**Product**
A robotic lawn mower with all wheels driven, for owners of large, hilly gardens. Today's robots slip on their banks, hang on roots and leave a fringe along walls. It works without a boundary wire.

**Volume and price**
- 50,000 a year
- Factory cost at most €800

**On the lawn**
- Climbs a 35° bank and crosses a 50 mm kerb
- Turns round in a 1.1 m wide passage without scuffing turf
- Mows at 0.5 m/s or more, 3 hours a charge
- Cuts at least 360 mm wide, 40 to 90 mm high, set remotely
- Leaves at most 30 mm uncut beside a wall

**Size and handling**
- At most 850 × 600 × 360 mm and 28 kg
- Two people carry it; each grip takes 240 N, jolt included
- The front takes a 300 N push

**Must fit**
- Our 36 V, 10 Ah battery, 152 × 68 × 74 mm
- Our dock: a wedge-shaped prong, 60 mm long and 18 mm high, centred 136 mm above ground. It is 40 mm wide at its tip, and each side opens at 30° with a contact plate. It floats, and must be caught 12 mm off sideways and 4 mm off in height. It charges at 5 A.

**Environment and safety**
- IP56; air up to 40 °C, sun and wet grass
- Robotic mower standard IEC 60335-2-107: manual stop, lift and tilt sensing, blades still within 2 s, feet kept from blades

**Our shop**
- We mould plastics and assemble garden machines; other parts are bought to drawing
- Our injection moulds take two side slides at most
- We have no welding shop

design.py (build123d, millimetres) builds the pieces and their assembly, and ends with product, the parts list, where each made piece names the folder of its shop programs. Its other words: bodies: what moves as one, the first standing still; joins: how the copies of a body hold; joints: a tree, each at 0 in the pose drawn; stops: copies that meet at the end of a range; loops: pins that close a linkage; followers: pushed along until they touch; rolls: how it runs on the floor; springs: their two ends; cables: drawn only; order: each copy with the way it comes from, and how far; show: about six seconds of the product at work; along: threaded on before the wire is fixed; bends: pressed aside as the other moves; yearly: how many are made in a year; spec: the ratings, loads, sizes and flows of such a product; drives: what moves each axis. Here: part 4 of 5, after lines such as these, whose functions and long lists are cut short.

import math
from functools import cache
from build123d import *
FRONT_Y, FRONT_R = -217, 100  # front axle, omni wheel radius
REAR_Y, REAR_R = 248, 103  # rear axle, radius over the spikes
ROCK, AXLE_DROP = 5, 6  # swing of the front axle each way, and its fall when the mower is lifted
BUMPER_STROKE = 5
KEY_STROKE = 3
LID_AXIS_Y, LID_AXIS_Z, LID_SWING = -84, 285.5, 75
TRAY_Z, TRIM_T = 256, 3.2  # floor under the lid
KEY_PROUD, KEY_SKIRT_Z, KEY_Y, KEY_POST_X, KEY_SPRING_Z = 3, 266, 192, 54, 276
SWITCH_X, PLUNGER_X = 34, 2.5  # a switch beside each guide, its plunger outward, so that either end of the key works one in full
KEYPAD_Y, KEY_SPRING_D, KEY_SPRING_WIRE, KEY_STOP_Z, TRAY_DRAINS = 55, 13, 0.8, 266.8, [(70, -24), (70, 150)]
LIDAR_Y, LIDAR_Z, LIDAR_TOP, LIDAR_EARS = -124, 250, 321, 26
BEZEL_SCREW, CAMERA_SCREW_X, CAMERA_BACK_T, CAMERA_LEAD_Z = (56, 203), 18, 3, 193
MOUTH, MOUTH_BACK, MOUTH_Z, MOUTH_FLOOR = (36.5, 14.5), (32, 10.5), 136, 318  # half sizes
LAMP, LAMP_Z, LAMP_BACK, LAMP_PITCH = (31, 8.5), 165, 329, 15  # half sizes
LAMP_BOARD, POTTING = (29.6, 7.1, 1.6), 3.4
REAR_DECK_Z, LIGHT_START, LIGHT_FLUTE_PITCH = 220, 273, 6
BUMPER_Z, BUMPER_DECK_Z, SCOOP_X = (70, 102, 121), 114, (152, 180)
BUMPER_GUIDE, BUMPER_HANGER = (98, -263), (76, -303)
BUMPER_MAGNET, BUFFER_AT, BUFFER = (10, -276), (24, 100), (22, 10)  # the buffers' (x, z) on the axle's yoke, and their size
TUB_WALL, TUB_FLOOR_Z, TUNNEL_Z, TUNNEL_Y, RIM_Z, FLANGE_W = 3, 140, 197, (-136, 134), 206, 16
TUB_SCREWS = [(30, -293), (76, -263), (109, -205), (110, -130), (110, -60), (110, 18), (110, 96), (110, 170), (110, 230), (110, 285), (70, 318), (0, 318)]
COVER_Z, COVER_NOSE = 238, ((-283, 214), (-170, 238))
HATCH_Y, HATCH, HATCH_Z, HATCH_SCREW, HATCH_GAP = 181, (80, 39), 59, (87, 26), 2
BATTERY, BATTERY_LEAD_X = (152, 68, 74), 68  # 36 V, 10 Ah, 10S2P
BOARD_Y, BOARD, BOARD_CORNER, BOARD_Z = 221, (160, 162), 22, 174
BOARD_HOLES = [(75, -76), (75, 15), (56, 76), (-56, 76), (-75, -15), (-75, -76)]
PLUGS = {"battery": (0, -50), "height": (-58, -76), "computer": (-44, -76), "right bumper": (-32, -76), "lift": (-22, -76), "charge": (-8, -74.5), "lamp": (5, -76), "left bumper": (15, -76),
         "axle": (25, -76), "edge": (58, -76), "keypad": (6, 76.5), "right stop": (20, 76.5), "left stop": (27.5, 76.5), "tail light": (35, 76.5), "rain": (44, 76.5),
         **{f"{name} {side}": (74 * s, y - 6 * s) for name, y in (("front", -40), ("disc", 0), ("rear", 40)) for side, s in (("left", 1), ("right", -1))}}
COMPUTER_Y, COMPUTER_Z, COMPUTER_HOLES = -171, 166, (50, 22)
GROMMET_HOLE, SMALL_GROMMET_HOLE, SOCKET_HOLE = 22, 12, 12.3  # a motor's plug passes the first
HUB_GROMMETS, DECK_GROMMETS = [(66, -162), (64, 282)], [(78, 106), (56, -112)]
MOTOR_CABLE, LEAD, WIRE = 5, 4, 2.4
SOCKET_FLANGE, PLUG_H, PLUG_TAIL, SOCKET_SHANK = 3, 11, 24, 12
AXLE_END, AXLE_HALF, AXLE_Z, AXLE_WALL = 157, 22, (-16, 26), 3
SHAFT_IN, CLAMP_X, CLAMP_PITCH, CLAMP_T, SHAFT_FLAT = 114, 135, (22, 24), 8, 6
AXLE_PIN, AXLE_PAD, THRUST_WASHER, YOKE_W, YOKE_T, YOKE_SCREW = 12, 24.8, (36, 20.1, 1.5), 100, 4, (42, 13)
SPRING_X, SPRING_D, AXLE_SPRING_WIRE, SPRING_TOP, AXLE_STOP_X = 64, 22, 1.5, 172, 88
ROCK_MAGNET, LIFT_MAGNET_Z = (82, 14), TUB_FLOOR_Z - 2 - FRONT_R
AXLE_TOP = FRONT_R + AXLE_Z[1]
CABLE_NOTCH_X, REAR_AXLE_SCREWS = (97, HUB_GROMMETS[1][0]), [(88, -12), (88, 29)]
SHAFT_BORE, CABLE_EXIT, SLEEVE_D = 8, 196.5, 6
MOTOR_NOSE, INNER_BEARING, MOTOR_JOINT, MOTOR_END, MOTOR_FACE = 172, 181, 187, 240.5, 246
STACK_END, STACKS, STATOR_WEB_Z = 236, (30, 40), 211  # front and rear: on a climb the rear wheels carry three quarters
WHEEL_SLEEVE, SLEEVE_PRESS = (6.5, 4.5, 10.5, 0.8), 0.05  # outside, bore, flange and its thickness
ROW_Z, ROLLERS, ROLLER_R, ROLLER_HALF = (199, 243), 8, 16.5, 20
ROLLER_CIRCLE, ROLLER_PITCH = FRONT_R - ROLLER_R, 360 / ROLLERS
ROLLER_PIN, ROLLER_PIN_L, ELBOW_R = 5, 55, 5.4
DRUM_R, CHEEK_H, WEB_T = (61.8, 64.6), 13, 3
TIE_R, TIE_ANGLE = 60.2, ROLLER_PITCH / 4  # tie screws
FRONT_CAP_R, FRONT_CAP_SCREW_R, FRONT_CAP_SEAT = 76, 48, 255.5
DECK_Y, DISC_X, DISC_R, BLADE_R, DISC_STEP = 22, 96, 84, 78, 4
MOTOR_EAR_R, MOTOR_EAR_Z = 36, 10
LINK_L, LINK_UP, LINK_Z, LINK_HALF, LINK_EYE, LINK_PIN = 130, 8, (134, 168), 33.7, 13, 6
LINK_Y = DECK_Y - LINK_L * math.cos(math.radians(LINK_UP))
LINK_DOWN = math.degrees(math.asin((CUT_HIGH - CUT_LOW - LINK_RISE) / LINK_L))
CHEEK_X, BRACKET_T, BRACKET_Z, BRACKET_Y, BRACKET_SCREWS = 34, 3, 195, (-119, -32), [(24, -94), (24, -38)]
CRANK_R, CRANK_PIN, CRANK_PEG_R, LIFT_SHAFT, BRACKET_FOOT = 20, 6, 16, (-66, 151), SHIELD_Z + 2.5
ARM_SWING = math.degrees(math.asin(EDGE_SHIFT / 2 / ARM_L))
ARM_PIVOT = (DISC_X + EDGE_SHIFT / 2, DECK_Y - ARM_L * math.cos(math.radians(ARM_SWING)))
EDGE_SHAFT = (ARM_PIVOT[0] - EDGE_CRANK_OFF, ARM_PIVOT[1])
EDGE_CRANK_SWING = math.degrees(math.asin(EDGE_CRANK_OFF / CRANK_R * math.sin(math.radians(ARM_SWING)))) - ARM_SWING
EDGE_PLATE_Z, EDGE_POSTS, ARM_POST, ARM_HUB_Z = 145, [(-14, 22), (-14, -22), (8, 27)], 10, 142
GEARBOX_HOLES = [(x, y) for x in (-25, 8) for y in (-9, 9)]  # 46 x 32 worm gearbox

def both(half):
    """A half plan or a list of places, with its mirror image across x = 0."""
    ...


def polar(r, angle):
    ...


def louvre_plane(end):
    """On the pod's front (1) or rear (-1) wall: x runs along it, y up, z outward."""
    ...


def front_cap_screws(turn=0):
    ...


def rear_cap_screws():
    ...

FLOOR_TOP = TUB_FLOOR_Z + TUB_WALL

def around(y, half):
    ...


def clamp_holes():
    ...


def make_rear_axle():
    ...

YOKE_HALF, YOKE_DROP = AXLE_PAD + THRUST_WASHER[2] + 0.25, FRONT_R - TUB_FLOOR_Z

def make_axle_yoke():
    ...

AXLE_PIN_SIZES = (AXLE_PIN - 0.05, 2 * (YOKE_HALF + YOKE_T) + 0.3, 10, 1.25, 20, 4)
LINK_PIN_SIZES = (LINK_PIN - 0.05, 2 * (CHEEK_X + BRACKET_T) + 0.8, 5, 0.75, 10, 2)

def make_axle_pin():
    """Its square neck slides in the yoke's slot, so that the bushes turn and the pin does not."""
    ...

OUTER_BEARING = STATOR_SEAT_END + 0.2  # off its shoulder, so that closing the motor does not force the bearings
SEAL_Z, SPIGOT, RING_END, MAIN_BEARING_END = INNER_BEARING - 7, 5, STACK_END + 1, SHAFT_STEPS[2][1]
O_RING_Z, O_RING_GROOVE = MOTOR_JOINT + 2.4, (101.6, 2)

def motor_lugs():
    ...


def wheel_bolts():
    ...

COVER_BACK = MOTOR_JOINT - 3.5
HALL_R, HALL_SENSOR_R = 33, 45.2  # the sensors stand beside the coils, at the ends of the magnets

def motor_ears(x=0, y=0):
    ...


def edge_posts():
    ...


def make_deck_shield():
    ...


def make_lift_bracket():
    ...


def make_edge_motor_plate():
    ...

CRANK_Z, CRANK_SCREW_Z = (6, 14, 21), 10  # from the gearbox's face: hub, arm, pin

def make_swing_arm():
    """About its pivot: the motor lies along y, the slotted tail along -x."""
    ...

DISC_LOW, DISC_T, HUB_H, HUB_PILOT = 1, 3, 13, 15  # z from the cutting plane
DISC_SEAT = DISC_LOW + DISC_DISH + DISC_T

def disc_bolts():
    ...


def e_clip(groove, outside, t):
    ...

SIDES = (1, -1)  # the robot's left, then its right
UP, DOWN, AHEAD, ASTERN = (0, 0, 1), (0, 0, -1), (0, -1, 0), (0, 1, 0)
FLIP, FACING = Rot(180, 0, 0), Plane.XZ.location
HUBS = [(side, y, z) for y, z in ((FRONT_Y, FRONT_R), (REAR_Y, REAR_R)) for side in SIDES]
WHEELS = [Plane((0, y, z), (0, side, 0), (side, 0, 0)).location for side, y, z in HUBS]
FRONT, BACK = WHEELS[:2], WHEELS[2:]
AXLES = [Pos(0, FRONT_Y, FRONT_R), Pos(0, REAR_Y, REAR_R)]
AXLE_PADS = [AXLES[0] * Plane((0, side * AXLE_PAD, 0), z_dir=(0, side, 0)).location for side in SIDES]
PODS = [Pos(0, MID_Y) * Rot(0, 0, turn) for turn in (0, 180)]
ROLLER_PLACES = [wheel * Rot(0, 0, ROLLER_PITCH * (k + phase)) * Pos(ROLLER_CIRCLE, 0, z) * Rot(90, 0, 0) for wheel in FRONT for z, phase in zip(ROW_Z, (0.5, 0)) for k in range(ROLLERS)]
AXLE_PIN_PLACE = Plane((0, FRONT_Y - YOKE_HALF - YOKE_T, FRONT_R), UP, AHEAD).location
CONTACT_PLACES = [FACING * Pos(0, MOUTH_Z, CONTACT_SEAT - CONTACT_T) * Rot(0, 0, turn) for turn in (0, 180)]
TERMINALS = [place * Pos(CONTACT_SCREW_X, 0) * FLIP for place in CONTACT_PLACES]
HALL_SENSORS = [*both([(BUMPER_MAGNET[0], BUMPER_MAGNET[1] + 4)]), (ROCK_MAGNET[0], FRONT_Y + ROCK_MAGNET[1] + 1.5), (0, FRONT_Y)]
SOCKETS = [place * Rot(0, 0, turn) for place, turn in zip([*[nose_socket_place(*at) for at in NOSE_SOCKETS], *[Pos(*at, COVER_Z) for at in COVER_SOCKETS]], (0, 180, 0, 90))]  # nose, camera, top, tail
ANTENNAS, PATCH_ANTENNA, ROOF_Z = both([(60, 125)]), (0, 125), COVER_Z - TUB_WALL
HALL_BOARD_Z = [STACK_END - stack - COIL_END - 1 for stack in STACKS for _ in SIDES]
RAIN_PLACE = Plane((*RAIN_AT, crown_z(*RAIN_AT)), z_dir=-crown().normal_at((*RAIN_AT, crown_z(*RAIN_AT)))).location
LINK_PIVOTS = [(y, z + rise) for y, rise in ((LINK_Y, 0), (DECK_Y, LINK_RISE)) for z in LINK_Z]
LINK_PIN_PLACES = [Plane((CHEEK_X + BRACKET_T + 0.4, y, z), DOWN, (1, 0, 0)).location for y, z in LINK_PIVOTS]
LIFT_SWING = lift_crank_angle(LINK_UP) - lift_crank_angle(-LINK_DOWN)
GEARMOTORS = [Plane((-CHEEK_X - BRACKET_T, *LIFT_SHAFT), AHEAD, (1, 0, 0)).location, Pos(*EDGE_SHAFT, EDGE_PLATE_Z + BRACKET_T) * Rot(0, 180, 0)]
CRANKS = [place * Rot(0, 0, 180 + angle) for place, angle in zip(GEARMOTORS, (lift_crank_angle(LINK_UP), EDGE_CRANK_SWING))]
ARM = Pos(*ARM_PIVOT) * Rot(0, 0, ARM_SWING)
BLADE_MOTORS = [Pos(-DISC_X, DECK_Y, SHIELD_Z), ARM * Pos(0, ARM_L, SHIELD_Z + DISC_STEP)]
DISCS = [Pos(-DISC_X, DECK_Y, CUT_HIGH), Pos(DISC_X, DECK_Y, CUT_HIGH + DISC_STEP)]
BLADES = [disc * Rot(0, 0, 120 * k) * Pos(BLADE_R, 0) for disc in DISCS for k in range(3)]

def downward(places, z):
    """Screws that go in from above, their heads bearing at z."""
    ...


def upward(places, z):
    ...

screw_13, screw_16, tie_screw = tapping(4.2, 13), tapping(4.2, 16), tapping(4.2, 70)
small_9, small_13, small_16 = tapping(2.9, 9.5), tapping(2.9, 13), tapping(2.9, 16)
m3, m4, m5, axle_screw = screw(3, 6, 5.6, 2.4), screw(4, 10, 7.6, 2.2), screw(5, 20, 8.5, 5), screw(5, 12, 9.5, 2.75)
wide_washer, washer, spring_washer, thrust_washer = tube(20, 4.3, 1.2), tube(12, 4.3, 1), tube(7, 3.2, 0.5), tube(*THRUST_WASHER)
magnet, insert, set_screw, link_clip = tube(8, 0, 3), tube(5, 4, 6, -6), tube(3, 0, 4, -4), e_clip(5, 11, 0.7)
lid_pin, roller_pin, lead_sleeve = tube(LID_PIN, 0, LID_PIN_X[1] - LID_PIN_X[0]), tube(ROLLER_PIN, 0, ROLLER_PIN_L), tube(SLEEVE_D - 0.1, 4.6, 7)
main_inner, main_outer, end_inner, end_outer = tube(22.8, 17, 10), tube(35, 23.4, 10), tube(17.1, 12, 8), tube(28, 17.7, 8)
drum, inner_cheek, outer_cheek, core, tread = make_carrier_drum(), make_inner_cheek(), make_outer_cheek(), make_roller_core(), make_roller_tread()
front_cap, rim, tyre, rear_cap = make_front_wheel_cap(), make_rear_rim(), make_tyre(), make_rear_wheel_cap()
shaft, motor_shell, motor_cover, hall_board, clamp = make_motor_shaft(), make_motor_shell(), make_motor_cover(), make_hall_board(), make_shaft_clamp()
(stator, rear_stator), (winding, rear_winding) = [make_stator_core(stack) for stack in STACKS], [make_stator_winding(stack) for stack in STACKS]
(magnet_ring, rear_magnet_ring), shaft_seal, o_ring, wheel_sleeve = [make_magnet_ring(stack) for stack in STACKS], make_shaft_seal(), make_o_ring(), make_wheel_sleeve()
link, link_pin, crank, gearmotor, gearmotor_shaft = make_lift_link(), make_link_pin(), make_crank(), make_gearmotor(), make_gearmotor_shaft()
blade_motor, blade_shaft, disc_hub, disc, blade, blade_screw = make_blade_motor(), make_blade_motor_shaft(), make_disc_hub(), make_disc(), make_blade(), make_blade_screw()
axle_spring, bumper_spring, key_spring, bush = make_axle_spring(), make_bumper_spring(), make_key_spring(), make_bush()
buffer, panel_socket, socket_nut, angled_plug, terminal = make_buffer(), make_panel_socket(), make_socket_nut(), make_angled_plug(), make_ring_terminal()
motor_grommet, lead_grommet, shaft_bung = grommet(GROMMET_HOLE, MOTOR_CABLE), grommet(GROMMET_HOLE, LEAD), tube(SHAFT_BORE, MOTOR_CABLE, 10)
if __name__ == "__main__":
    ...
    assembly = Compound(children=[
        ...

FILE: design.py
        Pos(0, FRONT_Y, TUB_FLOOR_Z) * make_axle_yoke(),  # Axle yoke-1
        *[Plane((x, FRONT_Y - YOKE_HALF - YOKE_T, z), z_dir=ASTERN).location * buffer for x, z in both([BUFFER_AT])],  # Buffer
        *[p * axle_screw for p in upward(around(FRONT_Y, YOKE_SCREW), TUB_FLOOR_Z - YOKE_T)],  # Yoke screw
        *[p * bush for p in AXLE_PADS],  # Axle bush
        *[p * Pos(0, 0, 0.1) * thrust_washer for p in AXLE_PADS],  # Thrust washer
        AXLE_PIN_PLACE * make_axle_pin(),  # Axle pin-1
        AXLE_PIN_PLACE * Pos(0, 0, -AXLE_PIN_SIZES[1] - 1.2) * e_clip(10, 20, 1.2),  # Axle clip-1
        *[p * axle_spring for p in downward(both([(SPRING_X, FRONT_Y)]), AXLE_TOP)],  # Axle spring
        *[AXLES[0] * p * magnet for p in (Pos(*ROCK_MAGNET, AXLE_Z[1]), Pos(0, 0, LIFT_MAGNET_Z - 3))],  # Axle magnet
        AXLES[1] * make_rear_axle(),  # Rear axle-1
        *[AXLES[1] * p * axle_screw for p in upward(both(REAR_AXLE_SCREWS), AXLE_Z[1] - AXLE_WALL)],  # Axle screw
        *[Pos(side * CLAMP_X, y, z - SHAFT_FLAT - CLAMP_T) * clamp for side, y, z in HUBS],  # Shaft clamp
        *[axle * p * m5 for axle in AXLES for p in upward(clamp_holes(), -SHAFT_FLAT - CLAMP_T)],  # Clamp screw

        *[w * shaft for w in WHEELS],  # Motor shaft
        *[w * FACING * Pos(0, CABLE_EXIT, SHAFT_BORE / 2) * lead_sleeve for w in WHEELS],  # Lead sleeve
        *[w * Pos(0, 0, SHAFT_IN) * shaft_bung for w in WHEELS],  # Shaft bung
        *[w * stator for w in FRONT],  # Stator
        *[w * winding for w in FRONT],  # Winding
        *[w * magnet_ring for w in FRONT],  # Magnet ring
        *[w * rear_stator for w in BACK],  # Rear stator
        *[w * rear_winding for w in BACK],  # Rear winding
        *[w * rear_magnet_ring for w in BACK],  # Rear magnet ring
        *[w * Pos(0, -HALL_R, z) * hall_board for w, z in zip(WHEELS, HALL_BOARD_Z)],  # Hall board
        *[w * motor_shell for w in WHEELS],  # Motor shell
        *[w * motor_cover for w in WHEELS],  # Motor cover
        *[w * Pos(0, 0, INNER_BEARING) * main_inner for w in WHEELS],  # Main bearing inner ring
        *[w * Pos(0, 0, INNER_BEARING) * main_outer for w in WHEELS],  # Main bearing outer ring
        *[w * Pos(0, 0, OUTER_BEARING) * end_inner for w in WHEELS],  # End bearing inner ring
        *[w * Pos(0, 0, OUTER_BEARING) * end_outer for w in WHEELS],  # End bearing outer ring
        *[w * Pos(0, 0, SEAL_Z) * shaft_seal for w in WHEELS],  # Shaft seal
        *[w * Pos(0, 0, O_RING_Z) * o_ring for w in WHEELS],  # Motor O-ring
        *[w * p * m4 for w in WHEELS for p in upward(motor_lugs(), COVER_BACK)],  # Motor screw
        *[w * p * wheel_sleeve for w in WHEELS for p in downward(wheel_bolts(), MOTOR_FACE)],  # Wheel sleeve
        *[w * p * m4 for w in WHEELS for p in downward(wheel_bolts(), MOTOR_FACE + WEB_T + WHEEL_SLEEVE[3])],  # Wheel screw

        *[w * Pos(0, 0, ROW_Z[0]) * FLIP * inner_cheek for w in FRONT],  # Inner cheek
        *[w * p * drum for w in FRONT for p in (Pos(0, 0, ROW_Z[0]), Pos(0, 0, ROW_Z[1]) * Rot(0, 0, ROLLER_PITCH / 2) * FLIP)],  # Carrier drum
        *[w * Pos(0, 0, ROW_Z[1]) * Rot(0, 0, ROLLER_PITCH / 2) * outer_cheek for w in FRONT],  # Outer cheek
        *[w * p * tie_screw for w in FRONT for p in upward([polar(TIE_R, TIE_ANGLE + 90 * k) for k in range(4)], ROW_Z[0] - CHEEK_H)],  # Tie screw
        *[p * Pos(0, 0, -ROLLER_PIN_L / 2) * roller_pin for p in ROLLER_PLACES],  # Roller pin
        *[p * core for p in ROLLER_PLACES],  # Roller core
        *[p * tread for p in ROLLER_PLACES],  # Roller tread
        *[w * front_cap for w in FRONT],  # Front wheel cap
        *[w * rim for w in BACK],  # Rear rim
        *[w * tyre for w in BACK],  # Tyre
        *[w * rear_cap for w in BACK],  # Rear wheel cap
        *[w * p * small_9 for w in WHEELS for p in (downward(front_cap_screws(), FRONT_CAP_SEAT + 2) if w in FRONT else upward(rear_cap_screws(), MOTOR_FACE))],  # Cap screw

        Pos(0, 0, BRACKET_Z) * Rot(0, 0, 90) * make_lift_bracket(),  # Lift bracket-1
        *[p * screw_16 for p in upward(both(BRACKET_SCREWS), BRACKET_Z - BRACKET_T)],  # Bracket screw
        *[Pos(0, LINK_Y, z) * Rot(LINK_UP, 0, 0) * link for z in LINK_Z],  # Lift link
        *[p * link_pin for p in LINK_PIN_PLACES],  # Link pin
        *[p * Pos(0, 0, -LINK_PIN_SIZES[1] - 0.7) * link_clip for p in LINK_PIN_PLACES],  # Link clip
        *[p * gearmotor for p in GEARMOTORS],  # Gearmotor
        *[p * q * m3 for p in GEARMOTORS for q in downward(GEARBOX_HOLES, BRACKET_T)],  # Gearmotor screw
        *[p * gearmotor_shaft for p in CRANKS],  # Gearmotor shaft
        *[p * crank for p in CRANKS],  # Crank
        *[p * Pos(-6.5, 0, CRANK_SCREW_Z) * Rot(0, -90, 0) * set_screw for p in CRANKS],  # Crank screw
        Location() * make_deck_shield(),  # Deck shield-1
        Pos(*EDGE_SHAFT, EDGE_PLATE_Z) * make_edge_motor_plate(),  # Edge motor plate-1
        *[p * screw_16 for p in downward(edge_posts(), EDGE_PLATE_Z + BRACKET_T)],  # Plate screw

        ARM * make_swing_arm(),  # Swing arm-1
        Pos(*ARM_PIVOT, ARM_HUB_Z + 0.3) * wide_washer,  # Arm washer-1
        Pos(*ARM_PIVOT, ARM_HUB_Z + 1.5) * screw_16,  # Arm screw-1
        *[p * blade_motor for p in BLADE_MOTORS],  # Blade motor
        *[p * q * screw_13 for p in BLADE_MOTORS for q in downward(motor_ears(), MOTOR_EAR_Z + 4)],  # Blade motor screw
        *[p * blade_shaft for p in DISCS],  # Blade motor shaft
        *[p * disc_hub for p in DISCS],  # Disc hub
        *[p * Pos(0, 0, DISC_SEAT - DISC_T) * FLIP * washer for p in DISCS],  # Hub washer
        *[p * Pos(0, 0, DISC_SEAT - DISC_T - 1) * FLIP * m4 for p in DISCS],  # Hub screw
        *[p * disc for p in DISCS],  # Disc
        *[p * q * m4 for p in DISCS for q in upward(disc_bolts(), DISC_SEAT - DISC_T)],  # Disc screw
        *[p * Pos(0, 0, DISC_LOW) * FLIP * insert for p in BLADES],  # Blade insert
        *[p * blade for p in BLADES],  # Blade
        *[p * FLIP * blade_screw for p in BLADES],  # Blade screw
    ])


# ---- The product ----
def made(folder, material, finish, **more):
    return {"folder": folder, "material": material, "finish": finish, **more}


def unit(name, finish, material, grams, **more):
    return {"bought": name, "finish": finish, "material": material, "grams": grams, **more}


def standard(name, *uses, **more):
    """Whatever is of plain steel in the catalogue is bought in stainless."""
    stainless = {"finish": "stainless steel"} if name.startswith(("ISO", "DIN", "TAPPING")) else {}
    return {use: {"bought": name, **stainless, **more} for use in uses}


def thread(male, d, pitch, start, end):
    return {"male": male, "d": d, "pitch": pitch, "from": start, "to": end}


def nth(name, k, each=1):
    """The copies of a piece that belong to the k-th of several like groups."""
    return [f"{name}-{k * each + n + 1}" for n in range(each)]


def every(name, count):
    return nth(name, 0, count)


def point(place, *at):
    return [round(v, 3) for v in (place * Pos(*(at or (0, 0, 0)))).position]


def heading(place, *way):
    return [round(v, 5) for v in (place * Pos(*(way or UP))).position - place.position]


def hinge(name, on, at, axis, **more):
    return {"name": name, "type": "hinge", "on": on, "moves": name, "at": at, "axis": axis, **more}


def slide(name, at, axis, stroke, **more):
    return {"name": name, "type": "slide", "on": "chassis", "moves": name, "at": at, "axis": axis, "range": [0, stroke], **more}


def put(copies, way=None, travel=30, **more):
    return {"put": [copies] if isinstance(copies, str) else copies, **({"from": way, "travel": travel} if way else {}), **more}


def group(name, *steps):
    return {"group": name, "steps": list(steps)}


BLACK, GLOSS, GREY, SMOKE, RED, GREEN = "#242527 plastic", "#0b0b0d plastic", "#47484b plastic", "#2f3033 plastic", "#d2201c plastic", "#1d6b3a plastic"
GEARMOTOR = "sealed worm gear motor 12 V 3 rpm, 1.5 N m, 46 x 32, shaft 6 mm, with Hall encoder"
BLADE_MOTOR = "sealed brushless motor 36 V 120 W, 2800 rpm, 0.4 N m, 58 x 52, shaft 8 mm, with Hall sensors"
STATOR, REAR_STATOR = "wound stator 91 x 30, 24 slots, 36 V, 5 N m at 4.5 A", "wound stator 91 x 40, 24 slots, 36 V, 6.7 N m at 6 A"
LIDAR = "3D LiDAR 360 x 59 degrees, 70 m, 12 V 6.5 W"
BLACK_STAINLESS = {"finish": "blackened steel", "material": "stainless steel 304"}
MICROSWITCH = "sealed microswitch IP67, 20 x 10 x 6.4, 2 A 48 V"
WHEEL_NAMES = [f"{end} {side} wheel" for end in ("front", "rear") for side in ("left", "right")]
DISC_NAMES, CRANK_NAMES, LINK_NAMES = ("fixed disc", "edge disc"), ("lift crank", "edge crank"), ("lower link", "upper link")

PIECES = {
    "Top shell": made("top_shell", "ASA", "#dadbde paint"),
    "Hood": made("hood", "PC", GLOSS),
    "Lid": made("lid", "PC", SMOKE),
    "Console": made("console", "ASA", GREY),
    "Stop key": made("stop_key", "ASA", RED),
    "Key spring": made("key_spring", "stainless steel 304", "stainless steel"),
    "Collar": made("collar", "aluminium 6061-T6", "aluminium"),
    "Nose fascia": made("nose_fascia", "ASA", BLACK),
    "Camera bezel": made("camera_bezel", "PC", BLACK),
    "Window tape": made("window_tape", "foam", "black foam"),  # closed-cell acrylic, adhesive on both sides
    "Camera back": made("camera_back", "PC", BLACK),
    "Charging socket": made("charging_socket", "PC V0", BLACK),
    "Charging contact": made("charging_contact", "phosphor bronze", "nickel", flexible=True),  # its leaf stands free until the dock's prong spreads it, with 6 N for 1 mm
    "Lamp lens": made("lamp_lens", "PC", "clear"),
    "Lamp board": made("lamp_board", "FR4", BLACK),
    "Bumper": made("bumper", "PC-ABS", SMOKE),
    "Bumper spring": made("bumper_spring", "stainless steel 304", "stainless steel"),
    "Side pod": made("side_pod", "ASA", BLACK),
    "Side panel": made("side_panel", "ASA", BLACK),
    "Louvre": made("louvre", "ASA", GLOSS),
    "Mirrored louvre": made("mirrored_louvre", "ASA", GLOSS),
    "Side guard": made("side_guard", "PP", BLACK),
    "Guard rail": made("guard_rail", "PP", RED),
    "Rear fascia": made("rear_fascia", "ASA", BLACK),
    "Tail light": made("tail_light", "PC", RED),
    "Rear grille": made("rear_grille", "ASA", BLACK),
    "Tub": made("tub", "PC-ABS", BLACK),
    "Tub seal": made("tub_seal", "silicone", "orange rubber"),
    "Tub cover": made("tub_cover", "PC-ABS", BLACK),
    "Battery hatch": made("battery_hatch", "PC-ABS V0", BLACK),
    "Hatch gasket": made("hatch_gasket", "foam", "black foam"),  # closed-cell EPDM, squeezed by a third
    "Battery pad": made("battery_pad", "foam", "black foam"),
    "Drive board": made("drive_board", "FR4", GREEN),
    "Front axle": made("front_axle", "aluminium A380", "#a3140f paint"),
    "Rear axle": made("rear_axle", "aluminium A380", "black paint"),
    "Axle yoke": made("axle_yoke", "steel DC01", "zinc steel"),
    "Axle pin": made("axle_pin", "cold-heading steel C10C", "zinc steel"),
    "Axle spring": made("axle_spring", "stainless steel 304", "stainless steel"),
    "Shaft clamp": made("shaft_clamp", "aluminium A380", "aluminium"),
    "Motor shaft": made("motor_shaft", "stainless steel 420", "blackened steel"),
    "Motor shell": made("motor_shell", "aluminium A380", "black paint"),
    "Motor cover": made("motor_cover", "aluminium A380", "black paint"),
    "Hall board": made("hall_board", "FR4", GREEN),
    "Inner cheek": made("inner_cheek", "PA6-GF30", BLACK),
    "Carrier drum": made("carrier_drum", "PA6-GF30", BLACK),
    "Outer cheek": made("outer_cheek", "PA6-GF30", BLACK),
    "Roller core": made("roller_core", "PA6", BLACK),
    "Roller tread": made("roller_tread", "TPU", "black rubber"),
    "Front wheel cap": made("front_wheel_cap", "ASA", BLACK),
    "Rear rim": made("rear_rim", "PP-GF30", BLACK),
    "Tyre": made("tyre", "rubber EPDM", "black rubber"),
    "Rear wheel cap": made("rear_wheel_cap", "ASA", BLACK),
    "Lift bracket": made("lift_bracket", "steel DC01", "zinc steel"),
    "Lift link": made("lift_link", "PA6-GF30", BLACK),
    "Link pin": made("link_pin", "cold-heading steel C10C", "zinc steel"),
    "Crank": made("crank", "zinc", "zinc"),
    "Deck shield": made("deck_shield", "PP-GF30", BLACK),
    "Edge motor plate": made("edge_motor_plate", "steel DC01", "zinc steel"),
    "Swing arm": made("swing_arm", "PA6-GF30", BLACK),
    "Disc hub": made("disc_hub", "aluminium A380", "aluminium"),
    "Disc": made("disc", "PA6-GF30", BLACK),
    "Blade": made("blade", "stainless steel 420", "stainless steel"),

    "Stator": unit(STATOR, "steel", "steel", 780),
    "Winding": unit(STATOR, "copper", "copper", 250),
    "Magnet ring": unit("rotor magnet ring 104 x 92 x 32, 28 poles, NdFeB in a steel yoke", "steel", "steel", 430),
    "Rear stator": unit(REAR_STATOR, "steel", "steel", 1020),
    "Rear winding": unit(REAR_STATOR, "copper", "copper", 320),
    "Rear magnet ring": unit("rotor magnet ring 104 x 92 x 42, 28 poles, NdFeB in a steel yoke", "steel", "steel", 565),
    "Shaft seal": unit("rotary shaft seal 16 x 30 x 7, type A, nbr", "black rubber", "rubber", 7),
    "Wheel sleeve": unit("flanged compression sleeve for M4, 6.5 x 3, flange 10.5, stainless", "stainless steel", "stainless steel", 0.9),
    "Thrust washer": unit("plain thrust washer 20 x 36 x 1.5, plastic", "#d9c27a plastic", "acetal (POM)", 1.5),
    "Axle bush": unit("flanged plain bush 12 x 14 x 7, flange 20, plastic", "#d9c27a plastic", "acetal (POM)", 0.6),
    "Gearmotor": unit(GEARMOTOR, "zinc steel", "steel", 147, threads=[thread(False, 3, 0.5, [*at, 0], [*at, -5]) for at in GEARBOX_HOLES]),
    "Gearmotor shaft": unit(GEARMOTOR, "steel", "steel", 8.6),
    "Blade motor": unit(BLADE_MOTOR, "black paint", "aluminium", 460),
    "Blade motor shaft": unit(BLADE_MOTOR, "steel", "steel", 45, threads=[thread(False, 4, 0.7, [0, 0, DISC_SEAT - DISC_T + 0.5], [0, 0, DISC_SEAT - DISC_T + 12])]),
    "Blade screw": unit("mower blade shoulder screw M4 x 7, shoulder 6 x 1, stainless", "stainless steel", "stainless steel", 2.3, threads=[thread(True, 4, 0.7, [0, 0, -DISC_LOW], [0, 0, -7])]),
    "Battery": unit("lithium-ion battery 36 V 10 Ah, 10S2P 21700, with XT60 socket and a protection board that watches its thermistor", "#2b4d8c plastic", "ABS", 1750),
    "Battery plug": unit("XT60 right-angle plug with sleeve, 30 A", "yellow plastic", "PA6", 4),
    "Computer": unit("vision computing module 12 V 10 W with heat spreader, Wi-Fi, 4G, GNSS and inertial unit", "aluminium", "aluminium", 190),
    "LiDAR": unit(LIDAR, "black paint", "aluminium", 235),
    "LiDAR dome": unit(LIDAR, "#101c33 plastic", "glass", 30),
    "Stereo camera": unit("stereo camera module 2 x 1080p HDR, 120 x 70 degrees, 5 V 2 W", GLOSS, "aluminium", 32),
    "Camera window": unit("cover glass 1.5 mm, cut to the bezel, anti-reflective", "clear", "glass", 13),
    "Keypad": unit("sealed keypad with display, dial, sounder, and dry-contact power and start keys, 5 V 0.5 W", GREY, "PC", 85),
    "Stop switch": unit(MICROSWITCH, BLACK, "PBT", 1.9),
    "Switch plunger": unit(MICROSWITCH, RED, "PBT", 0.1),
    "Hall sensor": unit("potted linear Hall sensor 12 x 8 x 4, 5 V, 0 to 2 V over 140 mT", BLACK, "PBT", 1),
    "Rain sensor": unit("rain sensor with two stainless pins, 5 V", GREY, "PBT", 2),
    "Radio antenna": unit("self-adhesive antenna 70 x 20, 4G and Wi-Fi", BLACK, "FR4", 3),
    "Satellite antenna": unit("self-adhesive GNSS patch antenna 25 x 25", "#c9b99b plastic", "ceramic", 14),
    "LED strip": unit("self-adhesive red LED strip 12 V 2 W, 5 wide, potted", "white plastic", "silicone", 6, flexible=True),
    **{f"{use} grommet": unit(f"EPDM grommet for a {d} mm hole in a 3 mm wall, sealing on a {lead} mm cable", "black rubber", "rubber", grams, flexible=True)
       for use, d, lead, grams in (("Motor", GROMMET_HOLE, MOTOR_CABLE, 3.2), ("Lead", GROMMET_HOLE, LEAD, 3.2), ("Camera", SMALL_GROMMET_HOLE, LEAD, 1))},
    # Each pair has its own coding: 4 ways of 12 A for the nose, 8 for the camera, 12 for the top, 2 for the tail
    "Panel socket": unit("sealed panel socket M12 x 1 with O-ring and leads, IP67", "nickel", "brass", 13, threads=[thread(True, 12, 1, [0, 0, 0], [0, 0, -SOCKET_SHANK])]),
    "Angled plug": unit("sealed push-pull plug, angled, moulded on its cable, IP67", BLACK, "TPU", 4),
    "Ring terminal": unit("ring terminal M3, red, crimped", "red plastic", "copper", 0.6),
    "Lamp potting": unit("polyurethane potting compound", "black plastic", "polyurethane", 3.3),
    "Shaft bung": unit("EPDM cable seal for an 8 mm bore and a 5 mm cable, 10 long", "black rubber", "rubber", 0.4),
    "Lead sleeve": unit("silicone insulating sleeve 5.9 x 4.6, cut to 7", "white rubber", "silicone", 0.1),
    "Vent": unit("self-adhesive membrane vent on a polyester ring, 20 across, for a 12 mm hole, IP67", "white plastic", "PET", 0.2),
    **{use: unit("large or penny washer ISO7093 M4, 12 x 1, stainless", "stainless steel", "stainless steel", 0.8) for use in ("Hub washer", "Key washer")},
    **{use: unit("large or penny washer M4, 20 x 1.2, stainless", "stainless steel", "stainless steel", 2.8) for use in ("Bumper washer", "Arm washer")},
    # The bearings are 2RS. The screws of the axles, motors, wheels, clamps, cranks, hubs, discs and blades have a locking patch
    **standard("BEARING 6003", "Main bearing inner ring", "Main bearing outer ring"),
    **standard("BEARING 6001", "End bearing inner ring", "End bearing outer ring"),
    **standard(f"ORING {O_RING_GROOVE[0]}x1.5", "Motor O-ring"),
    **standard("MAGNET 8x3", "Catch magnet", "Bumper magnet", "Axle magnet"),
    **standard("INSERT M5x9", "Axle insert"),
    **standard("INSERT M4x6", "Blade insert"),
    **standard("INSERT M3x4", "Contact insert"),
    **standard("FOOT 22x10", "Buffer", flexible=True),
    **standard("ISO4035 M12x1", "Socket nut"),
    **standard("DIN137 M3", "Contact washer"),
    **standard("ISO7380 M5x12", "Yoke screw", "Axle screw"),
    **standard("ISO2338 4x24", "Lid pin"),
    **standard("ISO2338 5x55", "Roller pin"),
    **standard("DIN6799 10", "Axle clip"),
    **standard("DIN6799 5", "Link clip"),
    **standard("ISO4762 M5x20", "Clamp screw"),
    **standard("ISO7380 M4x10", "Motor screw", **BLACK_STAINLESS),
    **standard("ISO7380 M4x10", "Wheel screw", "Hub screw", "Disc screw"),
    **standard("ISO7045 M3x6", "Gearmotor screw", "Contact screw"),
    **standard("ISO4026 M3x4", "Crank screw"),
    **standard("TAPPING 4.2x70", "Tie screw", **BLACK_STAINLESS),
    **standard("TAPPING 4.2x16", "Cover screw", "Hatch screw", "Shell screw", "Hood screw", "Nose screw", "Bumper screw", "Pod screw", "Panel screw", "Guard screw", "Rear screw",
               "Grille screw", "Bracket screw", "Plate screw", "Arm screw"),
    **standard("TAPPING 4.2x13", "Console screw", "Key screw", "Blade motor screw"),
    **standard("TAPPING 4.2x13", "Louvre screw", **BLACK_STAINLESS),
    **standard("TAPPING 2.9x16", "Bulkhead screw"),
    **standard("TAPPING 2.9x13", "Camera screw"),
    **standard("TAPPING 2.9x9.5", "Board screw", "LiDAR screw", "Light screw"),
    **standard("TAPPING 2.9x9.5", "Cap screw", **BLACK_STAINLESS),
}


def copies(k, *names, **counts):
    """The k-th copy of each name, and the k-th set of each counted piece."""
    return [copy for name in names for copy in nth(name, k)] + [copy for name, each in counts.items() for copy in nth(name.replace("_", " "), k, each)]


def motor_set(k):
    """Stator, winding and magnet ring of the k-th hub motor."""
    return copies(k % 2, *(("Stator", "Winding", "Magnet ring"), ("Rear stator", "Rear winding", "Rear magnet ring"))[k // 2])


def motor_core(k):
    return motor_set(k)[:2] + copies(k, "Motor shaft", "Lead sleeve", "Shaft bung", "Hall board", "Main bearing inner ring", "End bearing inner ring", "Shaft clamp", Clamp_screw=4)


def wheel(k):
    rotor = motor_set(k)[2:] + copies(k, "Motor shell", "Motor cover", "Main bearing outer ring", "End bearing outer ring", "Shaft seal", "Motor O-ring", Motor_screw=4, Wheel_sleeve=4, Wheel_screw=4, Cap_screw=3)
    if k < 2:
        return rotor + copies(k, "Inner cheek", "Outer cheek", "Front wheel cap", Carrier_drum=2, Tie_screw=4, Roller_pin=2 * ROLLERS)
    return rotor + copies(k - 2, "Rear rim", "Tyre", "Rear wheel cap")


def blade_motor_copies(k):
    return copies(k, "Blade motor", Blade_motor_screw=3)


BODIES = {
    "chassis": ["Tub-1"],
    "axle pin": ["Axle pin-1", "Axle clip-1"],
    "front axle": [*copies(0, "Front axle", Axle_magnet=2, Axle_bush=2, Thrust_washer=2), *motor_core(0), *motor_core(1)],
    **{name: wheel(k) for k, name in enumerate(WHEEL_NAMES)},
    **{f"roller {k + 1}": copies(k, "Roller core", "Roller tread") for k in range(len(ROLLER_PLACES))},
    "bumper": ["Bumper-1", *every("Bumper magnet", 2)],
    "lid": ["Lid-1", "Catch magnet-1", *every("Lid pin", 2)],
    "stop key": copies(0, "Stop key", Key_washer=2, Key_screw=2),
    **{f"stop switch {k + 1}": nth("Switch plunger", k) for k in range(2)},
    **{name: nth("Lift link", k) for k, name in enumerate(LINK_NAMES)},
    **{name: copies(k, "Gearmotor shaft", "Crank", "Crank screw") for k, name in enumerate(CRANK_NAMES)},
    "deck": [*copies(0, "Deck shield", "Edge motor plate", "Arm washer", "Arm screw", Plate_screw=3), *copies(1, "Gearmotor", Gearmotor_screw=4, Link_pin=2, Link_clip=2), *blade_motor_copies(0)],
    "swing arm": ["Swing arm-1", *blade_motor_copies(1)],
    **{name: copies(k, "Blade motor shaft", "Disc hub", "Hub washer", "Hub screw", "Disc", Disc_screw=3, Blade_insert=3, Blade_screw=3) for k, name in enumerate(DISC_NAMES)},
    **{f"blade {k + 1}": nth("Blade", k) for k in range(len(BLADES))},
}

MOTOR_JOINS = [("Lead sleeve", "Motor shaft", "glue"), ("Shaft bung", "Motor shaft", "press"), ("Shaft seal", "Motor cover", "press"),
               ("Main bearing inner ring", "Motor shaft", "press"), ("End bearing inner ring", "Motor shaft", "press"),  # push fits, as these rings stand still
               ("Main bearing outer ring", "Motor cover", "press"), ("End bearing outer ring", "Motor shell", "press")]
WHEEL_WEBS = [*every("Outer cheek", 2), *every("Rear rim", 2)]
# Seals, bungs and bushes are sold oversize, and drawn as they sit
JOINS = [
    *[[*copies(k, a, b), how] for k in range(4) for a, b, how in MOTOR_JOINS],
    *[[copy, *nth(name, k), how] for k in range(4) for copy, name, how in zip(motor_set(k), ("Motor shaft", "Hall board", "Motor shell"), ("press", "glue", "glue"))],
    *[[*copies(k, "Roller tread", "Roller core"), "overmould"] for k in range(len(ROLLER_PLACES))],
    *[[*copies(k, "Tyre", "Rear rim"), "press"] for k in range(2)],  # stretched on over the rim's ribs
    *[[copy, web, "press"] for k, web in enumerate(WHEEL_WEBS) for copy in nth("Wheel sleeve", k, 4)],
    *[[*copies(k, "Angled plug", "Panel socket"), "press"] for k in range(len(SOCKETS))],  # plugged in by hand
    *[[copy, host, how] for host, how, held in (
        *[(f"Disc-{k + 1}", "press", nth("Blade insert", k, 3)) for k in range(2)],  # all inserts are knurled and set hot
        ("Tub-1", "press", every("Axle insert", 8)),
        ("Charging socket-1", "press", every("Contact insert", 2)),
        ("Tub-1", "glue", every("Hall sensor", len(HALL_SENSORS))),
        ("Tub-1", "snap", [*every("Motor grommet", 6), *every("Lead grommet", 2)]),
        ("Tub cover-1", "snap", ["Lead grommet-3"]),
        ("Camera back-1", "snap", ["Camera grommet-1"]),
        ("Tub cover-1", "glue", [*every("Radio antenna", 2), "Satellite antenna-1", "Vent-1"]),
        ("Axle yoke-1", "glue", every("Buffer", 2)),
        ("LiDAR-1", "glue", ["Collar-1"]),
        ("Battery-1", "glue", ["Battery pad-1"]),
        ("Battery-1", "press", ["Battery plug-1"]),  # plugged in by hand
        ("Battery hatch-1", "glue", ["Hatch gasket-1"]),
        ("Top shell-1", "glue", ["Rain sensor-1"]),
        ("Console-1", "glue", ["Keypad-1", "Catch magnet-2", *every("Stop switch", 2)]),
        ("Lid-1", "glue", ["Catch magnet-1", *every("Lid pin", 2)]),
        ("Camera bezel-1", "glue", ["Window tape-1", "Camera back-1"]),
        ("Window tape-1", "glue", ["Camera window-1"]),
        ("Lamp lens-1", "glue", ["Lamp board-1", "Lamp potting-1", "Charging socket-1"]),
        ("Tail light-1", "glue", ["LED strip-1"]),
        ("Bumper-1", "glue", every("Bumper magnet", 2)),
        ("Front axle-1", "glue", every("Axle magnet", 2)),
        ("Front axle-1", "press", every("Axle bush", 2))) for copy in held],
]

X_AXIS, RUN_Z = (1, 0, 0), 214  # RUN_Z: the level at which cables cross the tub
JOINTS = [
    slide("axle pin", point(AXLES[0]), DOWN, AXLE_DROP, lifted=True),
    hinge("front axle", "axle pin", point(AXLES[0]), ASTERN, range=[-ROCK, ROCK]),
    *[hinge(name, "front axle" if k < 2 else "chassis", point(WHEELS[k], 0, 0, STACK_END), X_AXIS) for k, name in enumerate(WHEEL_NAMES)],
    *[hinge(f"roller {k + 1}", WHEEL_NAMES[k // (2 * ROLLERS)], point(place), heading(place)) for k, place in enumerate(ROLLER_PLACES)],
    hinge("lift crank", "chassis", point(GEARMOTORS[0]), X_AXIS, range=[-LIFT_SWING, 0]),
    *[hinge(name, "chassis", (0, *at), X_AXIS, range=[-LINK_UP - LINK_DOWN, 0]) for name, at in zip(LINK_NAMES, LINK_PIVOTS)],
    hinge("deck", "upper link", (0, *LINK_PIVOTS[3]), X_AXIS, range=[0, LINK_UP + LINK_DOWN]),
    hinge("edge crank", "deck", point(GEARMOTORS[1]), UP, range=[0, 2 * EDGE_CRANK_SWING]),
    hinge("swing arm", "deck", (*ARM_PIVOT, ARM_HUB_Z), UP, range=[-2 * ARM_SWING, 0]),
    *[hinge(name, on, point(place), UP) for name, on, place in zip(DISC_NAMES, ("deck", "swing arm"), BLADE_MOTORS)],
    *[hinge(f"blade {k + 1}", DISC_NAMES[k // 3], point(place), UP) for k, place in enumerate(BLADES)],
    hinge("lid", "chassis", (0, LID_AXIS_Y, LID_AXIS_Z), X_AXIS, range=[0, LID_SWING], holds_by="hand"),
    slide("bumper", (0, BUMPER_GUIDE[1], BUMPER_DECK_Z), ASTERN, BUMPER_STROKE),
    slide("stop key", (0, KEY_Y, TRAY_Z), DOWN, KEY_STROKE),
    *[slide(f"stop switch {k + 1}", (side * (SWITCH_X + PLUNGER_X), KEY_Y, TRAY_Z + 10), DOWN, 1) for k, side in enumerate(SIDES)],
]


def hub_motor_steps(k):
    out, inward = heading(WHEELS[k]), heading(WHEELS[k], *DOWN)
    part, (*stator, magnets) = lambda *names: copies(k, *names), motor_set(k)
    return [
        group(f"end cover {k + 1}", put(part("Motor cover")), put(part("Shaft seal"), out), put(part("Main bearing inner ring", "Main bearing outer ring"), out), put(part("Motor O-ring"), out)),
        group(f"rotor {k + 1}", put(part("Motor shell")), put(part("End bearing inner ring", "End bearing outer ring"), inward, 70), put(magnets, inward, 60)),
        group(f"hub motor {k + 1}", put(part("Motor shaft")), put(part("Lead sleeve"), heading(WHEELS[k], *AHEAD), 12), put(stator, out, 60), put(part("Hall board"), inward, 90), put(f"@end cover {k + 1}", inward, 90),
              put(f"@rotor {k + 1}", out, 70), put(nth("Motor screw", k, 4), inward), put(part("Shaft bung"), inward, 14))]


def omni_wheel_steps(k):
    inward, first = heading(WHEELS[k], *DOWN), 2 * ROLLERS * k
    row = lambda n: [f"@roller {first + n * ROLLERS + r + 1}" for r in range(ROLLERS)]
    rollers = [group(f"roller {r + 1}", put(nth("Roller core", r)), put(nth("Roller tread", r), heading(ROLLER_PLACES[r]), 50), put(nth("Roller pin", r), heading(ROLLER_PLACES[r]), 60)) for r in range(first, first + 2 * ROLLERS)]
    near, far = nth("Carrier drum", k, 2)
    return [*rollers, group(f"omni wheel {k + 1}", put(nth("Outer cheek", k)), put(nth("Wheel sleeve", k, 4), heading(WHEELS[k])), put(row(1), inward), put(far, inward, 40), put(near, inward, 40), put(row(0), inward),
                            put(nth("Inner cheek", k), inward, 40), put(nth("Tie screw", k, 4), inward, 80))]


def pod_steps(k):
    louvres = [put(nth(name, k), heading(PODS[k] * louvre_plane(end).location), 40) for name, end in (("Louvre", 1), ("Mirrored louvre", -1))]
    return group(f"side {k + 1}", put(nth("Side pod", k)), put(nth("Side panel", k), heading(PODS[k], 1, 0, 0), 50), put(nth("Panel screw", k, 2), heading(PODS[k], -1, 0, 0)),
                 *louvres, put(nth("Louvre screw", k, 2), UP))


def gearmotor_steps(k):
    ahead = heading(GEARMOTORS[k])
    return [put(copies(k, "Gearmotor", "Gearmotor shaft"), heading(GEARMOTORS[k], *DOWN)), put(nth("Gearmotor screw", k, 4), ahead, 12), put(nth("Crank", k), ahead, 12), put(nth("Crank screw", k), heading(CRANKS[k], -1, 0, 0), 30)]


def link_pin_steps(*numbers):
    return [step for k in numbers for step in (put(nth("Link pin", k), X_AXIS, 90), put(nth("Link clip", k), UP, 12))]


def axle_steps(k):
    return [put([f"@hub motor {2 * k + n}" for n in (1, 2)], DOWN, 90), put(nth("Shaft clamp", k, 2), DOWN), put(nth("Clamp screw", k, 8), DOWN)]


def wheel_steps(k):
    out = heading(WHEELS[k])
    if k < 2:
        return [put(f"@omni wheel {k + 1}", out, 90), put(nth("Wheel screw", k, 4), out), put(nth("Front wheel cap", k), out), put(nth("Cap screw", k, 3), out)]
    return [group(f"rear wheel {k - 1}", put(nth("Rear rim", k - 2)), put(nth("Wheel sleeve", k, 4), out), put(nth("Tyre", k - 2), out, 80)), put(f"@rear wheel {k - 1}", out, 90), put(nth("Wheel screw", k, 4), out),
            put(nth("Rear wheel cap", k - 2), out), put(nth("Cap screw", k, 3), heading(WHEELS[k], *DOWN), 70)]


def socket_steps(*numbers):
    return [step for k in numbers for step in (put(nth("Panel socket", k), heading(SOCKETS[k]), 20), put(nth("Socket nut", k), heading(SOCKETS[k], *DOWN), 15))]


def plug_steps(*numbers):
    return [put(nth("Angled plug", k), heading(SOCKETS[k]), 15) for k in numbers]


def disc_steps(k):
    return [group(f"disc {k + 1}", put(nth("Disc", k)), put(nth("Blade insert", k, 3), DOWN), put(nth("Blade", k, 3), DOWN), put(nth("Blade screw", k, 3), DOWN)),
            put(f"@disc {k + 1}", DOWN), put(nth("Disc screw", k, 3), DOWN)]


ORDER = [
    *[step for k in range(4) for step in hub_motor_steps(k)],
    *[step for k in range(2) for step in omni_wheel_steps(k)],
    group("front drive", put("Front axle-1"), put("Axle bush-1", ASTERN), put("Axle bush-2", AHEAD), put("Thrust washer-1", ASTERN), put("Thrust washer-2", AHEAD),
          put(every("Axle magnet", 2), UP), *axle_steps(0)),
    group("yoke", put("Axle yoke-1"), put(every("Buffer", 2), AHEAD)),
    group("rear drive", put("Rear axle-1"), *axle_steps(1)),
    group("edge drive", put("Edge motor plate-1"), *gearmotor_steps(1)),
    group("cutting deck", put("Lift bracket-1"), *gearmotor_steps(0), put("Lift link-2", path=[[0, 0, 4], [0, *polar(120, LINK_UP)]]), put("Lift link-1", DOWN, 40), *link_pin_steps(0, 1),
          put("Deck shield-1", DOWN, 80), *link_pin_steps(2, 3), put("Swing arm-1", UP, 80), put("Arm washer-1", UP), put("Arm screw-1", UP), put("@edge drive", UP, 80), put(every("Plate screw", 3), UP),
          *[put(copies(k, "Blade motor", "Blade motor shaft"), UP, 90) for k in range(2)], put(every("Blade motor screw", 6), UP),
          put(every("Disc hub", 2), DOWN), put(every("Hub washer", 2), DOWN), put(every("Hub screw", 2), DOWN)),
    group("inner cover", put("Tub cover-1"), *socket_steps(2, 3), put(["Vent-1", "Lead grommet-3"], UP), put(["Satellite antenna-1", *every("Radio antenna", 2)], DOWN),
          put(["LiDAR-1", "LiDAR dome-1"], UP), put(every("LiDAR screw", 4), UP), put("Collar-1", UP, 40)),
    group("camera back", put("Camera back-1"), put("Camera grommet-1", AHEAD)),
    group("camera", put("Camera bezel-1"), put("Window tape-1", AHEAD), put("Camera window-1", AHEAD), put("Stereo camera-1", ASTERN), put(every("Camera screw", 2), ASTERN), put("@camera back", ASTERN)),
    group("lamp", put("Lamp lens-1"), put("Lamp board-1", ASTERN), put("Lamp potting-1", in_place="poured")),
    group("socket", put("Charging socket-1"), put("@lamp", AHEAD), put(every("Contact insert", 2), ASTERN),
          *[put(nth("Charging contact", k), heading(place, -polar(1, 60)[0], 0, -polar(1, 60)[1]), 33) for k, place in enumerate(CONTACT_PLACES)],
          *[put(every(name, 2), ASTERN) for name in ("Ring terminal", "Contact washer", "Contact screw")]),
    group("nose", put("Nose fascia-1"), put("@socket", AHEAD, 50), put("@camera", AHEAD, 50), put(every("Bulkhead screw", 4), ASTERN)),
    group("tail", put("Rear fascia-1"), put("Tail light-1", UP), put(every("Light screw", 4), UP), put("LED strip-1", UP)),
    *[pod_steps(k) for k in range(2)],
    group("lid", put("Lid-1"), put("Catch magnet-1", DOWN), put("Lid pin-1", X_AXIS), put("Lid pin-2", (-1, 0, 0))),
    group("console", put("Console-1"), put(["Keypad-1", "Catch magnet-2", *every("Key spring", 2)], UP, 40), *[put(copies(k, "Stop switch", "Switch plunger"), UP, 40) for k in range(2)],
          put("Stop key-1", UP, 40), put(every("Key washer", 2), DOWN), put(every("Key screw", 2), DOWN)),
    group("top", put("Top shell-1"), put("Rain sensor-1", heading(RAIN_PLACE)), put("@console", UP, 50), put(every("Console screw", 4), DOWN), put("@lid", UP, 60), put("Hood-1", UP, 70), put(every("Hood screw", 4), DOWN)),
    group("bumper", put("Bumper-1"), put([*every("Bumper magnet", 2), *every("Bumper spring", 2)], UP)),
    group("battery", put("Battery hatch-1"), put("Hatch gasket-1", UP), put("Battery-1", UP, 90), put(["Battery pad-1", "Battery plug-1"], UP)),
    put("Tub-1"), put(every("Axle insert", 8), DOWN), put(every("Hall sensor", len(HALL_SENSORS)), UP, 80), *socket_steps(0, 1),
    put("@yoke", DOWN), put(every("Yoke screw", 4), DOWN, 60), put(every("Axle spring", 2), DOWN, 60), put("@front drive", DOWN, 80), put("Axle pin-1", AHEAD, 70), put("Axle clip-1", DOWN, 20),
    put("@rear drive", DOWN, 60), put(every("Axle screw", 4), DOWN, 60), put("@cutting deck", DOWN, 140), put(every("Bracket screw", 4), DOWN, 100),
    put(every("Motor grommet", 6) + every("Lead grommet", 2), UP, 80),  # each rides on its lead, and follows the plug through the hole
    put(["Drive board-1", "Computer-1"], UP, 60), put(every("Board screw", len(BOARD_HOLES) + 4), UP, 60), put("Tub seal-1", UP), put("@inner cover", UP), put(every("Cover screw", len(both(TUB_SCREWS))), UP),
    put("Rear grille-1", DOWN), put(every("Grille screw", 2), DOWN), put(["@side 1", "@side 2"], UP, 130), put(every("Pod screw", 4), UP),
    *plug_steps(0, 1), put("@nose", UP, 220), put(every("Nose screw", 4), UP, 60), put("@tail", UP, 270), put(every("Rear screw", 4), UP),
    *plug_steps(2, 3), put("@top", UP, 130), put(every("Shell screw", 8), DOWN, 60), put("@battery", DOWN, 90), put(every("Hatch screw", 4), DOWN),
    put("@bumper", DOWN, 70), put(every("Bumper washer", 4), DOWN, 50), put(every("Bumper screw", 4), DOWN, 60),
    *[put(nth("Side guard", k), heading(pod, *X_AXIS), 80) for k, pod in enumerate(PODS)], put(every("Guard rail", 2), DOWN, 80), put(every("Guard screw", 4), DOWN, 90),
    *[step for k in range(4) for step in wheel_steps(k)],
    *[step for k in range(2) for step in disc_steps(k)],
]


def cable(d, *corners, finish="black rubber"):
    """A cable laid along straights with rounded corners. A corner is a point on the chassis, or (body, point)."""
    bodies, spots = zip(*[(c[0], Vector(c[1])) if isinstance(c[0], str) else ("chassis", Vector(c)) for c in corners])
    legs = [b - a for a, b in zip(spots, spots[1:])]
    cuts = [0, *[min(3.3 * d * math.tan(math.radians(a.get_angle(b)) / 2), 0.48 * a.length, 0.48 * b.length) for a, b in zip(legs, legs[1:])], 0]
    plain = lambda v: [round(x, 3) for x in v]
    return {"d": d, "finish": finish, "through": [[bodies[k + end], plain(spots[k + end] + leg.normalized() * cuts[k + end] * (1 - 2 * end)), plain(leg.normalized())] for k, leg in enumerate(legs) for end in (0, 1)]}


def to_plug(name, z=RUN_Z, pin=0):
    """pin: how far beside the socket's middle a single wire ends."""
    x, y = PLUGS[name]
    return (x + pin, BOARD_Y + y, z), (x + pin, BOARD_Y + y, BOARD_Z + 2)


def to_computer(side, y, z=RUN_Z):
    return (side * 48, COMPUTER_Y + y, z), (side * 48, COMPUTER_Y + y, COMPUTER_Z + 2)


def over_tunnel(name, pin=0):
    x = PLUGS[name][0] / 3 + pin
    return (x, -205, RUN_Z), (x, 110, RUN_Z), *to_plug(name, pin=pin)


def plug_tail(k, beside=0.0, above=0.0):
    """The last two corners of a lead that is moulded into an angled plug and ends at its contacts."""
    return [point(SOCKETS[k], x, beside, SOCKET_FLANGE + PLUG_H / 2 + above) for x in (PLUG_TAIL + 26, 3)]


def inside_socket(k, beside=0.0, depth=22):
    """The first two corners of a lead that leaves a panel socket inside the tub."""
    return [point(SOCKETS[k], beside, 0, -SOCKET_SHANK - down) for down in (0, depth)]


def to_nose_plug(d, *start, beside=0.0, above=0.0, **more):
    """By a loop below the plug, so that the nose can be held clear while it is plugged in."""
    (x, y, _), _ = tail = plug_tail(0, beside, above)
    return cable(d, *start, (x, y, start[-1][2]), *tail, **more)


def to_top_plug(d, *start, beside=0.0, above=0.0):
    """By a loop that lies on the cover, so that the top can be held clear while it is plugged in."""
    (x, _, z), _ = tail = plug_tail(2, beside, above)
    return cable(d, *start, (x, start[-1][1], z), *tail)


def from_cover(k, d, name, beside=0.0):
    """From a socket in the cover to one on the drive board."""
    return cable(d, *inside_socket(k, beside), *to_plug(name, COVER_Z - SOCKET_SHANK - 22))


def antenna_lead(x, y, z, beside):
    return cable(1.2, (x, y, z), (x, y - 12, RUN_Z + 10), (beside - 48, -100, RUN_Z + 10), *to_computer(-1, 12 + beside, RUN_Z + 10), finish="grey plastic")

def side_cables(k):
    """The hub motors, the disc motor and the switches of one side."""
    s, side, deck, colour = SIDES[k], ("left", "right")[k], ("swing arm", "deck")[k], ("red plastic", "black plastic")[k]
    (fx, fy), (rx, ry), (gx, gy), (barrel_x, barrel_y, _) = *HUB_GROMMETS, DECK_GROMMETS[0], point(TERMINALS[k], 15, 0, 2.15)
    leads = [cable(1.6, *[(body, point(WHEELS[n], *at)) for at in ((0, 0, CABLE_EXIT - 12), (0, 0, CABLE_EXIT), (0, -18, CABLE_EXIT), (0, -27, HALL_BOARD_Z[n] + 0.5))], finish="yellow plastic")
             for n, body in ((k, "front axle"), (k + 2, "chassis"))]
    return [
        *leads,
        cable(MOTOR_CABLE, *[("front axle", (s * x, y, FRONT_R)) for x, y in ((CABLE_EXIT - 12, FRONT_Y), (CABLE_NOTCH_X[0], FRONT_Y), (CABLE_NOTCH_X[0], fy - 13))],
              (s * fx, fy, FRONT_R + 12), (s * fx, fy, RUN_Z), (s * 40, -100, RUN_Z), (s * 40, 110, RUN_Z), *to_plug(f"front {side}")),
        cable(MOTOR_CABLE, *[(s * x, REAR_Y, REAR_R) for x in (CABLE_EXIT - 12, rx)], (s * rx, ry, REAR_R), (s * rx, ry, 153), (s * 83, ry + 7, 170), (s * 83, ry + 7, RUN_Z), *to_plug(f"rear {side}")),
        cable(MOTOR_CABLE, *[(deck, (s * DISC_X, DECK_Y + y, 168)) for y in (29, 60)], (s * 170, gy - 18, 165), (s * 160, gy + 20, 160), (s * gx, gy, 160), (s * gx, gy, RUN_Z + 9), *to_plug(f"disc {side}", RUN_Z + 9)),
        to_nose_plug(WIRE, (barrel_x, barrel_y, MOUTH_Z), (barrel_x + s * 16, barrel_y, MOUTH_Z), (barrel_x + s * 16, barrel_y + 17, MOUTH_Z - 8), beside=1.6 * s, above=-1.2, finish=colour),
        cable(WIRE, *inside_socket(0, 3 * s), *over_tunnel("charge", -2 * s), finish=colour),
        cable(2, *[(HALL_SENSORS[k][0], HALL_SENSORS[k][1] + y, FLOOR_TOP + 2) for y in (4, 24)], (HALL_SENSORS[k][0], HALL_SENSORS[k][1] + 24, 166), *over_tunnel(f"{side} bumper")),
        to_top_plug(2, (s * SWITCH_X, KEY_Y - 1.6, TRAY_Z - 6), (s * SWITCH_X, KEY_Y - 60 + 3 * s, TRAY_Z - 8), beside=2 * s, above=2),
        from_cover(2, 2, f"{side} stop", 3 * s),
        antenna_lead(ANTENNAS[k][0], ANTENNAS[k][1] - 35, ROOF_Z - 1, 2 * s),
    ]


# Rails. 36 V, 25 A peak: battery, 30 A fuse on the drive board; charged at 5 A from the nose contacts through a 7 A fuse and an ideal diode (red and black wires, socket "charge").
#   12 V, 4 A and 5 V, 0.3 A: step-down converters on the drive board; 3.3 V, 0.1 A: a regulator. The keypad's power key or the dock wakes them and the controller holds them on:
#   the same key, or ten minutes at rest, switches the mower off.
# Stop key: two normally closed switches in series, sockets "left stop" and "right stop", carry the coil of a relay that holds itself. Once it drops only the keypad's start key lifts it.
#   It feeds RUN (12 V): the gate drivers of all six three-phase bridges, both H-bridges and six brake relays. Without RUN, also with the battery off, these relays short each motor's phases:
#   the discs stop in 0.5 s, and the mower in its own length; on the steepest slope it then creeps at 0.3 m/s. The controller can drop the relay too.
#   As a second channel it reads the switches itself: if RUN stays on when they open, it brakes all motors through the bridges and allows no new start.
# Hub motors (front 4.5 A, rear 6 A, 10 A peak) and disc motors (3.3 A, 7 A peak): a bridge of six transistors with a shunt each; phases and filtered Hall lines share one cable,
#   sockets "front", "rear", "disc". The controller holds the mower to 0.6 m/s (4.5 J), and to 0.3 m/s within a metre of what LiDAR or camera see.
# Gearmotors (12 V, 0.6 A): an H-bridge each, with their encoders on sockets "height" and "edge". They find their zero where the crank's peg meets the end of its slot; their worms hold.
# Hall sensors: analogue inputs; the bumper's stroke takes theirs from 24 to 36 mT, the axle's rock from 2 to 27 (socket "axle"), its fall when the mower is lifted from 49 to 10 (socket "lift").
#   A fall with no load on the wheel motors, or a tilt read by the drive board's own accelerometer, drops the stop relay. Rain sensor, keypad: 5 V and controller inputs.
# Lamp and tail light: 12 V, a transistor each.
# Computer: 12 V, 1.6 A and a serial line, socket "computer"; it feeds the LiDAR (12 V) and the camera (5 V), and takes the three antennas.
# All that is plugged in inside the tub is fitted before its cover; nose, camera, top and tail plug into the sealed sockets outside it.
CABLES = [
    *side_cables(0), *side_cables(1),
    *[cable(3.6, *[(x, HATCH_Y + pin, FLOOR_TOP + 3.4) for x in (BATTERY_LEAD_X, 91)], (91, HATCH_Y + pin, top), *to_plug("battery", top, pin), finish=f"{colour} plastic")
      for pin, top, colour in ((3.6, RUN_Z + 4, "red"), (-3.6, RUN_Z + 8, "black"))],
    cable(LEAD, (*point(GEARMOTORS[0], -56, 0, -12.5)[:2], LIFT_SHAFT[1] + 12), (-50, -10, 189), (-DECK_GROMMETS[1][0], DECK_GROMMETS[1][1], 176), (-DECK_GROMMETS[1][0], DECK_GROMMETS[1][1], RUN_Z + 6), *to_plug("height", RUN_Z + 6)),
    cable(LEAD, ("deck", point(GEARMOTORS[1], -56, -12, -12.5)), ("deck", (130, -105, 160)), (95, -124, 160), (*DECK_GROMMETS[1], 160), (*DECK_GROMMETS[1], RUN_Z + 6), *to_plug("edge", RUN_Z + 6)),
    cable(LEAD, *to_computer(-1, -4)[::-1], (-16, -120, RUN_Z), (-16, 110, RUN_Z), *to_plug("computer")),
    cable(LEAD, (0, LIDAR_Y, LIDAR_Z), (0, LIDAR_Y, RUN_Z + 2), *to_computer(1, 10, RUN_Z + 2)),
    cable(LEAD, (0, -313, CAMERA_LEAD_Z), (0, -288, CAMERA_LEAD_Z), (0, -290, 144), (*plug_tail(1)[0][:2], 144), *plug_tail(1)),
    cable(LEAD, *inside_socket(1, 0, 30), (-48, -222, 200), *to_computer(-1, -14, 200)),
    to_nose_plug(WIRE, (0, LAMP_BOARD[2] - LAMP_BACK, LAMP_Z), (0, -311, LAMP_Z), (0, -311, 145), (8, -294, 141), above=1.8),
    cable(WIRE, *inside_socket(0), *over_tunnel("lamp")),
    *[cable(2, (*at, FLOOR_TOP + 4), (*at, top), *over_tunnel(name)) for at, name, top in zip(HALL_SENSORS[2:], ("axle", "lift"), (RUN_Z, 195))],
    to_top_plug(LEAD, (0, KEYPAD_Y + 35, TRAY_Z), (0, KEYPAD_Y + 35, COVER_Z + 3), above=-1.5),
    from_cover(2, LEAD, "keypad"),
    to_top_plug(2, point(RAIN_PLACE, 0, 0, -7), (88, 272, COVER_Z + 4), (88, 160, COVER_Z + 4), (64, 160, COVER_Z + 4), (64, 185, COVER_Z + 4), beside=-3),
    from_cover(2, 2, "rain", 5),
    antenna_lead(PATCH_ANTENNA[0], PATCH_ANTENNA[1] - 12.5, ROOF_Z - 3, 0),
    *[cable(1.4, *[(5 * pin, y, REAR_DECK_Z + 5) for y in (344, 326)], (pin, 312, COVER_Z + 3), *[(pin, y, z - 5 * far) for far, (_, y, z) in zip((1, 0), plug_tail(3))], finish=f"{colour} plastic")
      for pin, colour in ((-1, "red"), (1, "black"))],
    from_cover(3, WIRE, "tail light"),
]

product = {
    "name": "All-wheel-drive robotic lawn mower",
    "yearly": 50000,
    "pieces": PIECES,
    "bodies": BODIES,
    "joins": JOINS,
    "joints": JOINTS,
    "stops": [
        *[{"joint": "front axle", "at": side * ROCK, "between": ["Front axle-1", "Tub-1"]} for side in SIDES],
        *[{"joint": "axle pin", "at": at, "between": ["Axle pin-1", "Axle yoke-1"]} for at in (0, AXLE_DROP)],
        *[{"joint": "lift crank", "at": at, "between": ["Crank-1", "Lift bracket-1"]} for at in (0, -LIFT_SWING)],
        *[{"joint": "edge crank", "at": at, "between": ["Crank-2", "Edge motor plate-1"]} for at in (0, 2 * EDGE_CRANK_SWING)],
        *[{"joint": "bumper", "at": at, "between": ["Bumper-1", "Tub-1"]} for at in (0, BUMPER_STROKE)],
        {"joint": "stop key", "at": 0, "between": ["Key washer-1", "Console-1"]},
        {"joint": "stop key", "at": KEY_STROKE, "between": ["Stop key-1", "Console-1"]},
        {"joint": "lid", "at": 0, "between": ["Catch magnet-1", "Catch magnet-2"]},
        {"joint": "lid", "at": LID_SWING, "between": ["Lid-1", "Hood-1"]},
    ],
    "loops": [
        {"between": ["lower link", "deck"], "at": (0, *LINK_PIVOTS[2]), "axis": X_AXIS},
        {"between": ["swing arm", "edge crank"], "type": "slot", "at": point(CRANKS[1], CRANK_R, 0, CRANK_Z[2] - 3), "axis": UP, "along": heading(ARM, 1, 0, 0)},
    ],
    "followers": [
        {"joint": "upper link", "between": ["Lift link-2", "Crank-1"], "toward": -1},  # it lies loose on the crank's pin, so the deck floats up over bumps
        *[{"joint": f"stop switch {k + 1}", "between": [*nth("Switch plunger", k), "Stop key-1"], "toward": -1} for k in range(2)],
    ],
    "bends": [[copy, "Bumper-1"] for copy in every("Buffer", 2)],  # they take the last 3 mm of its stroke, and lead a knock into the steel yoke
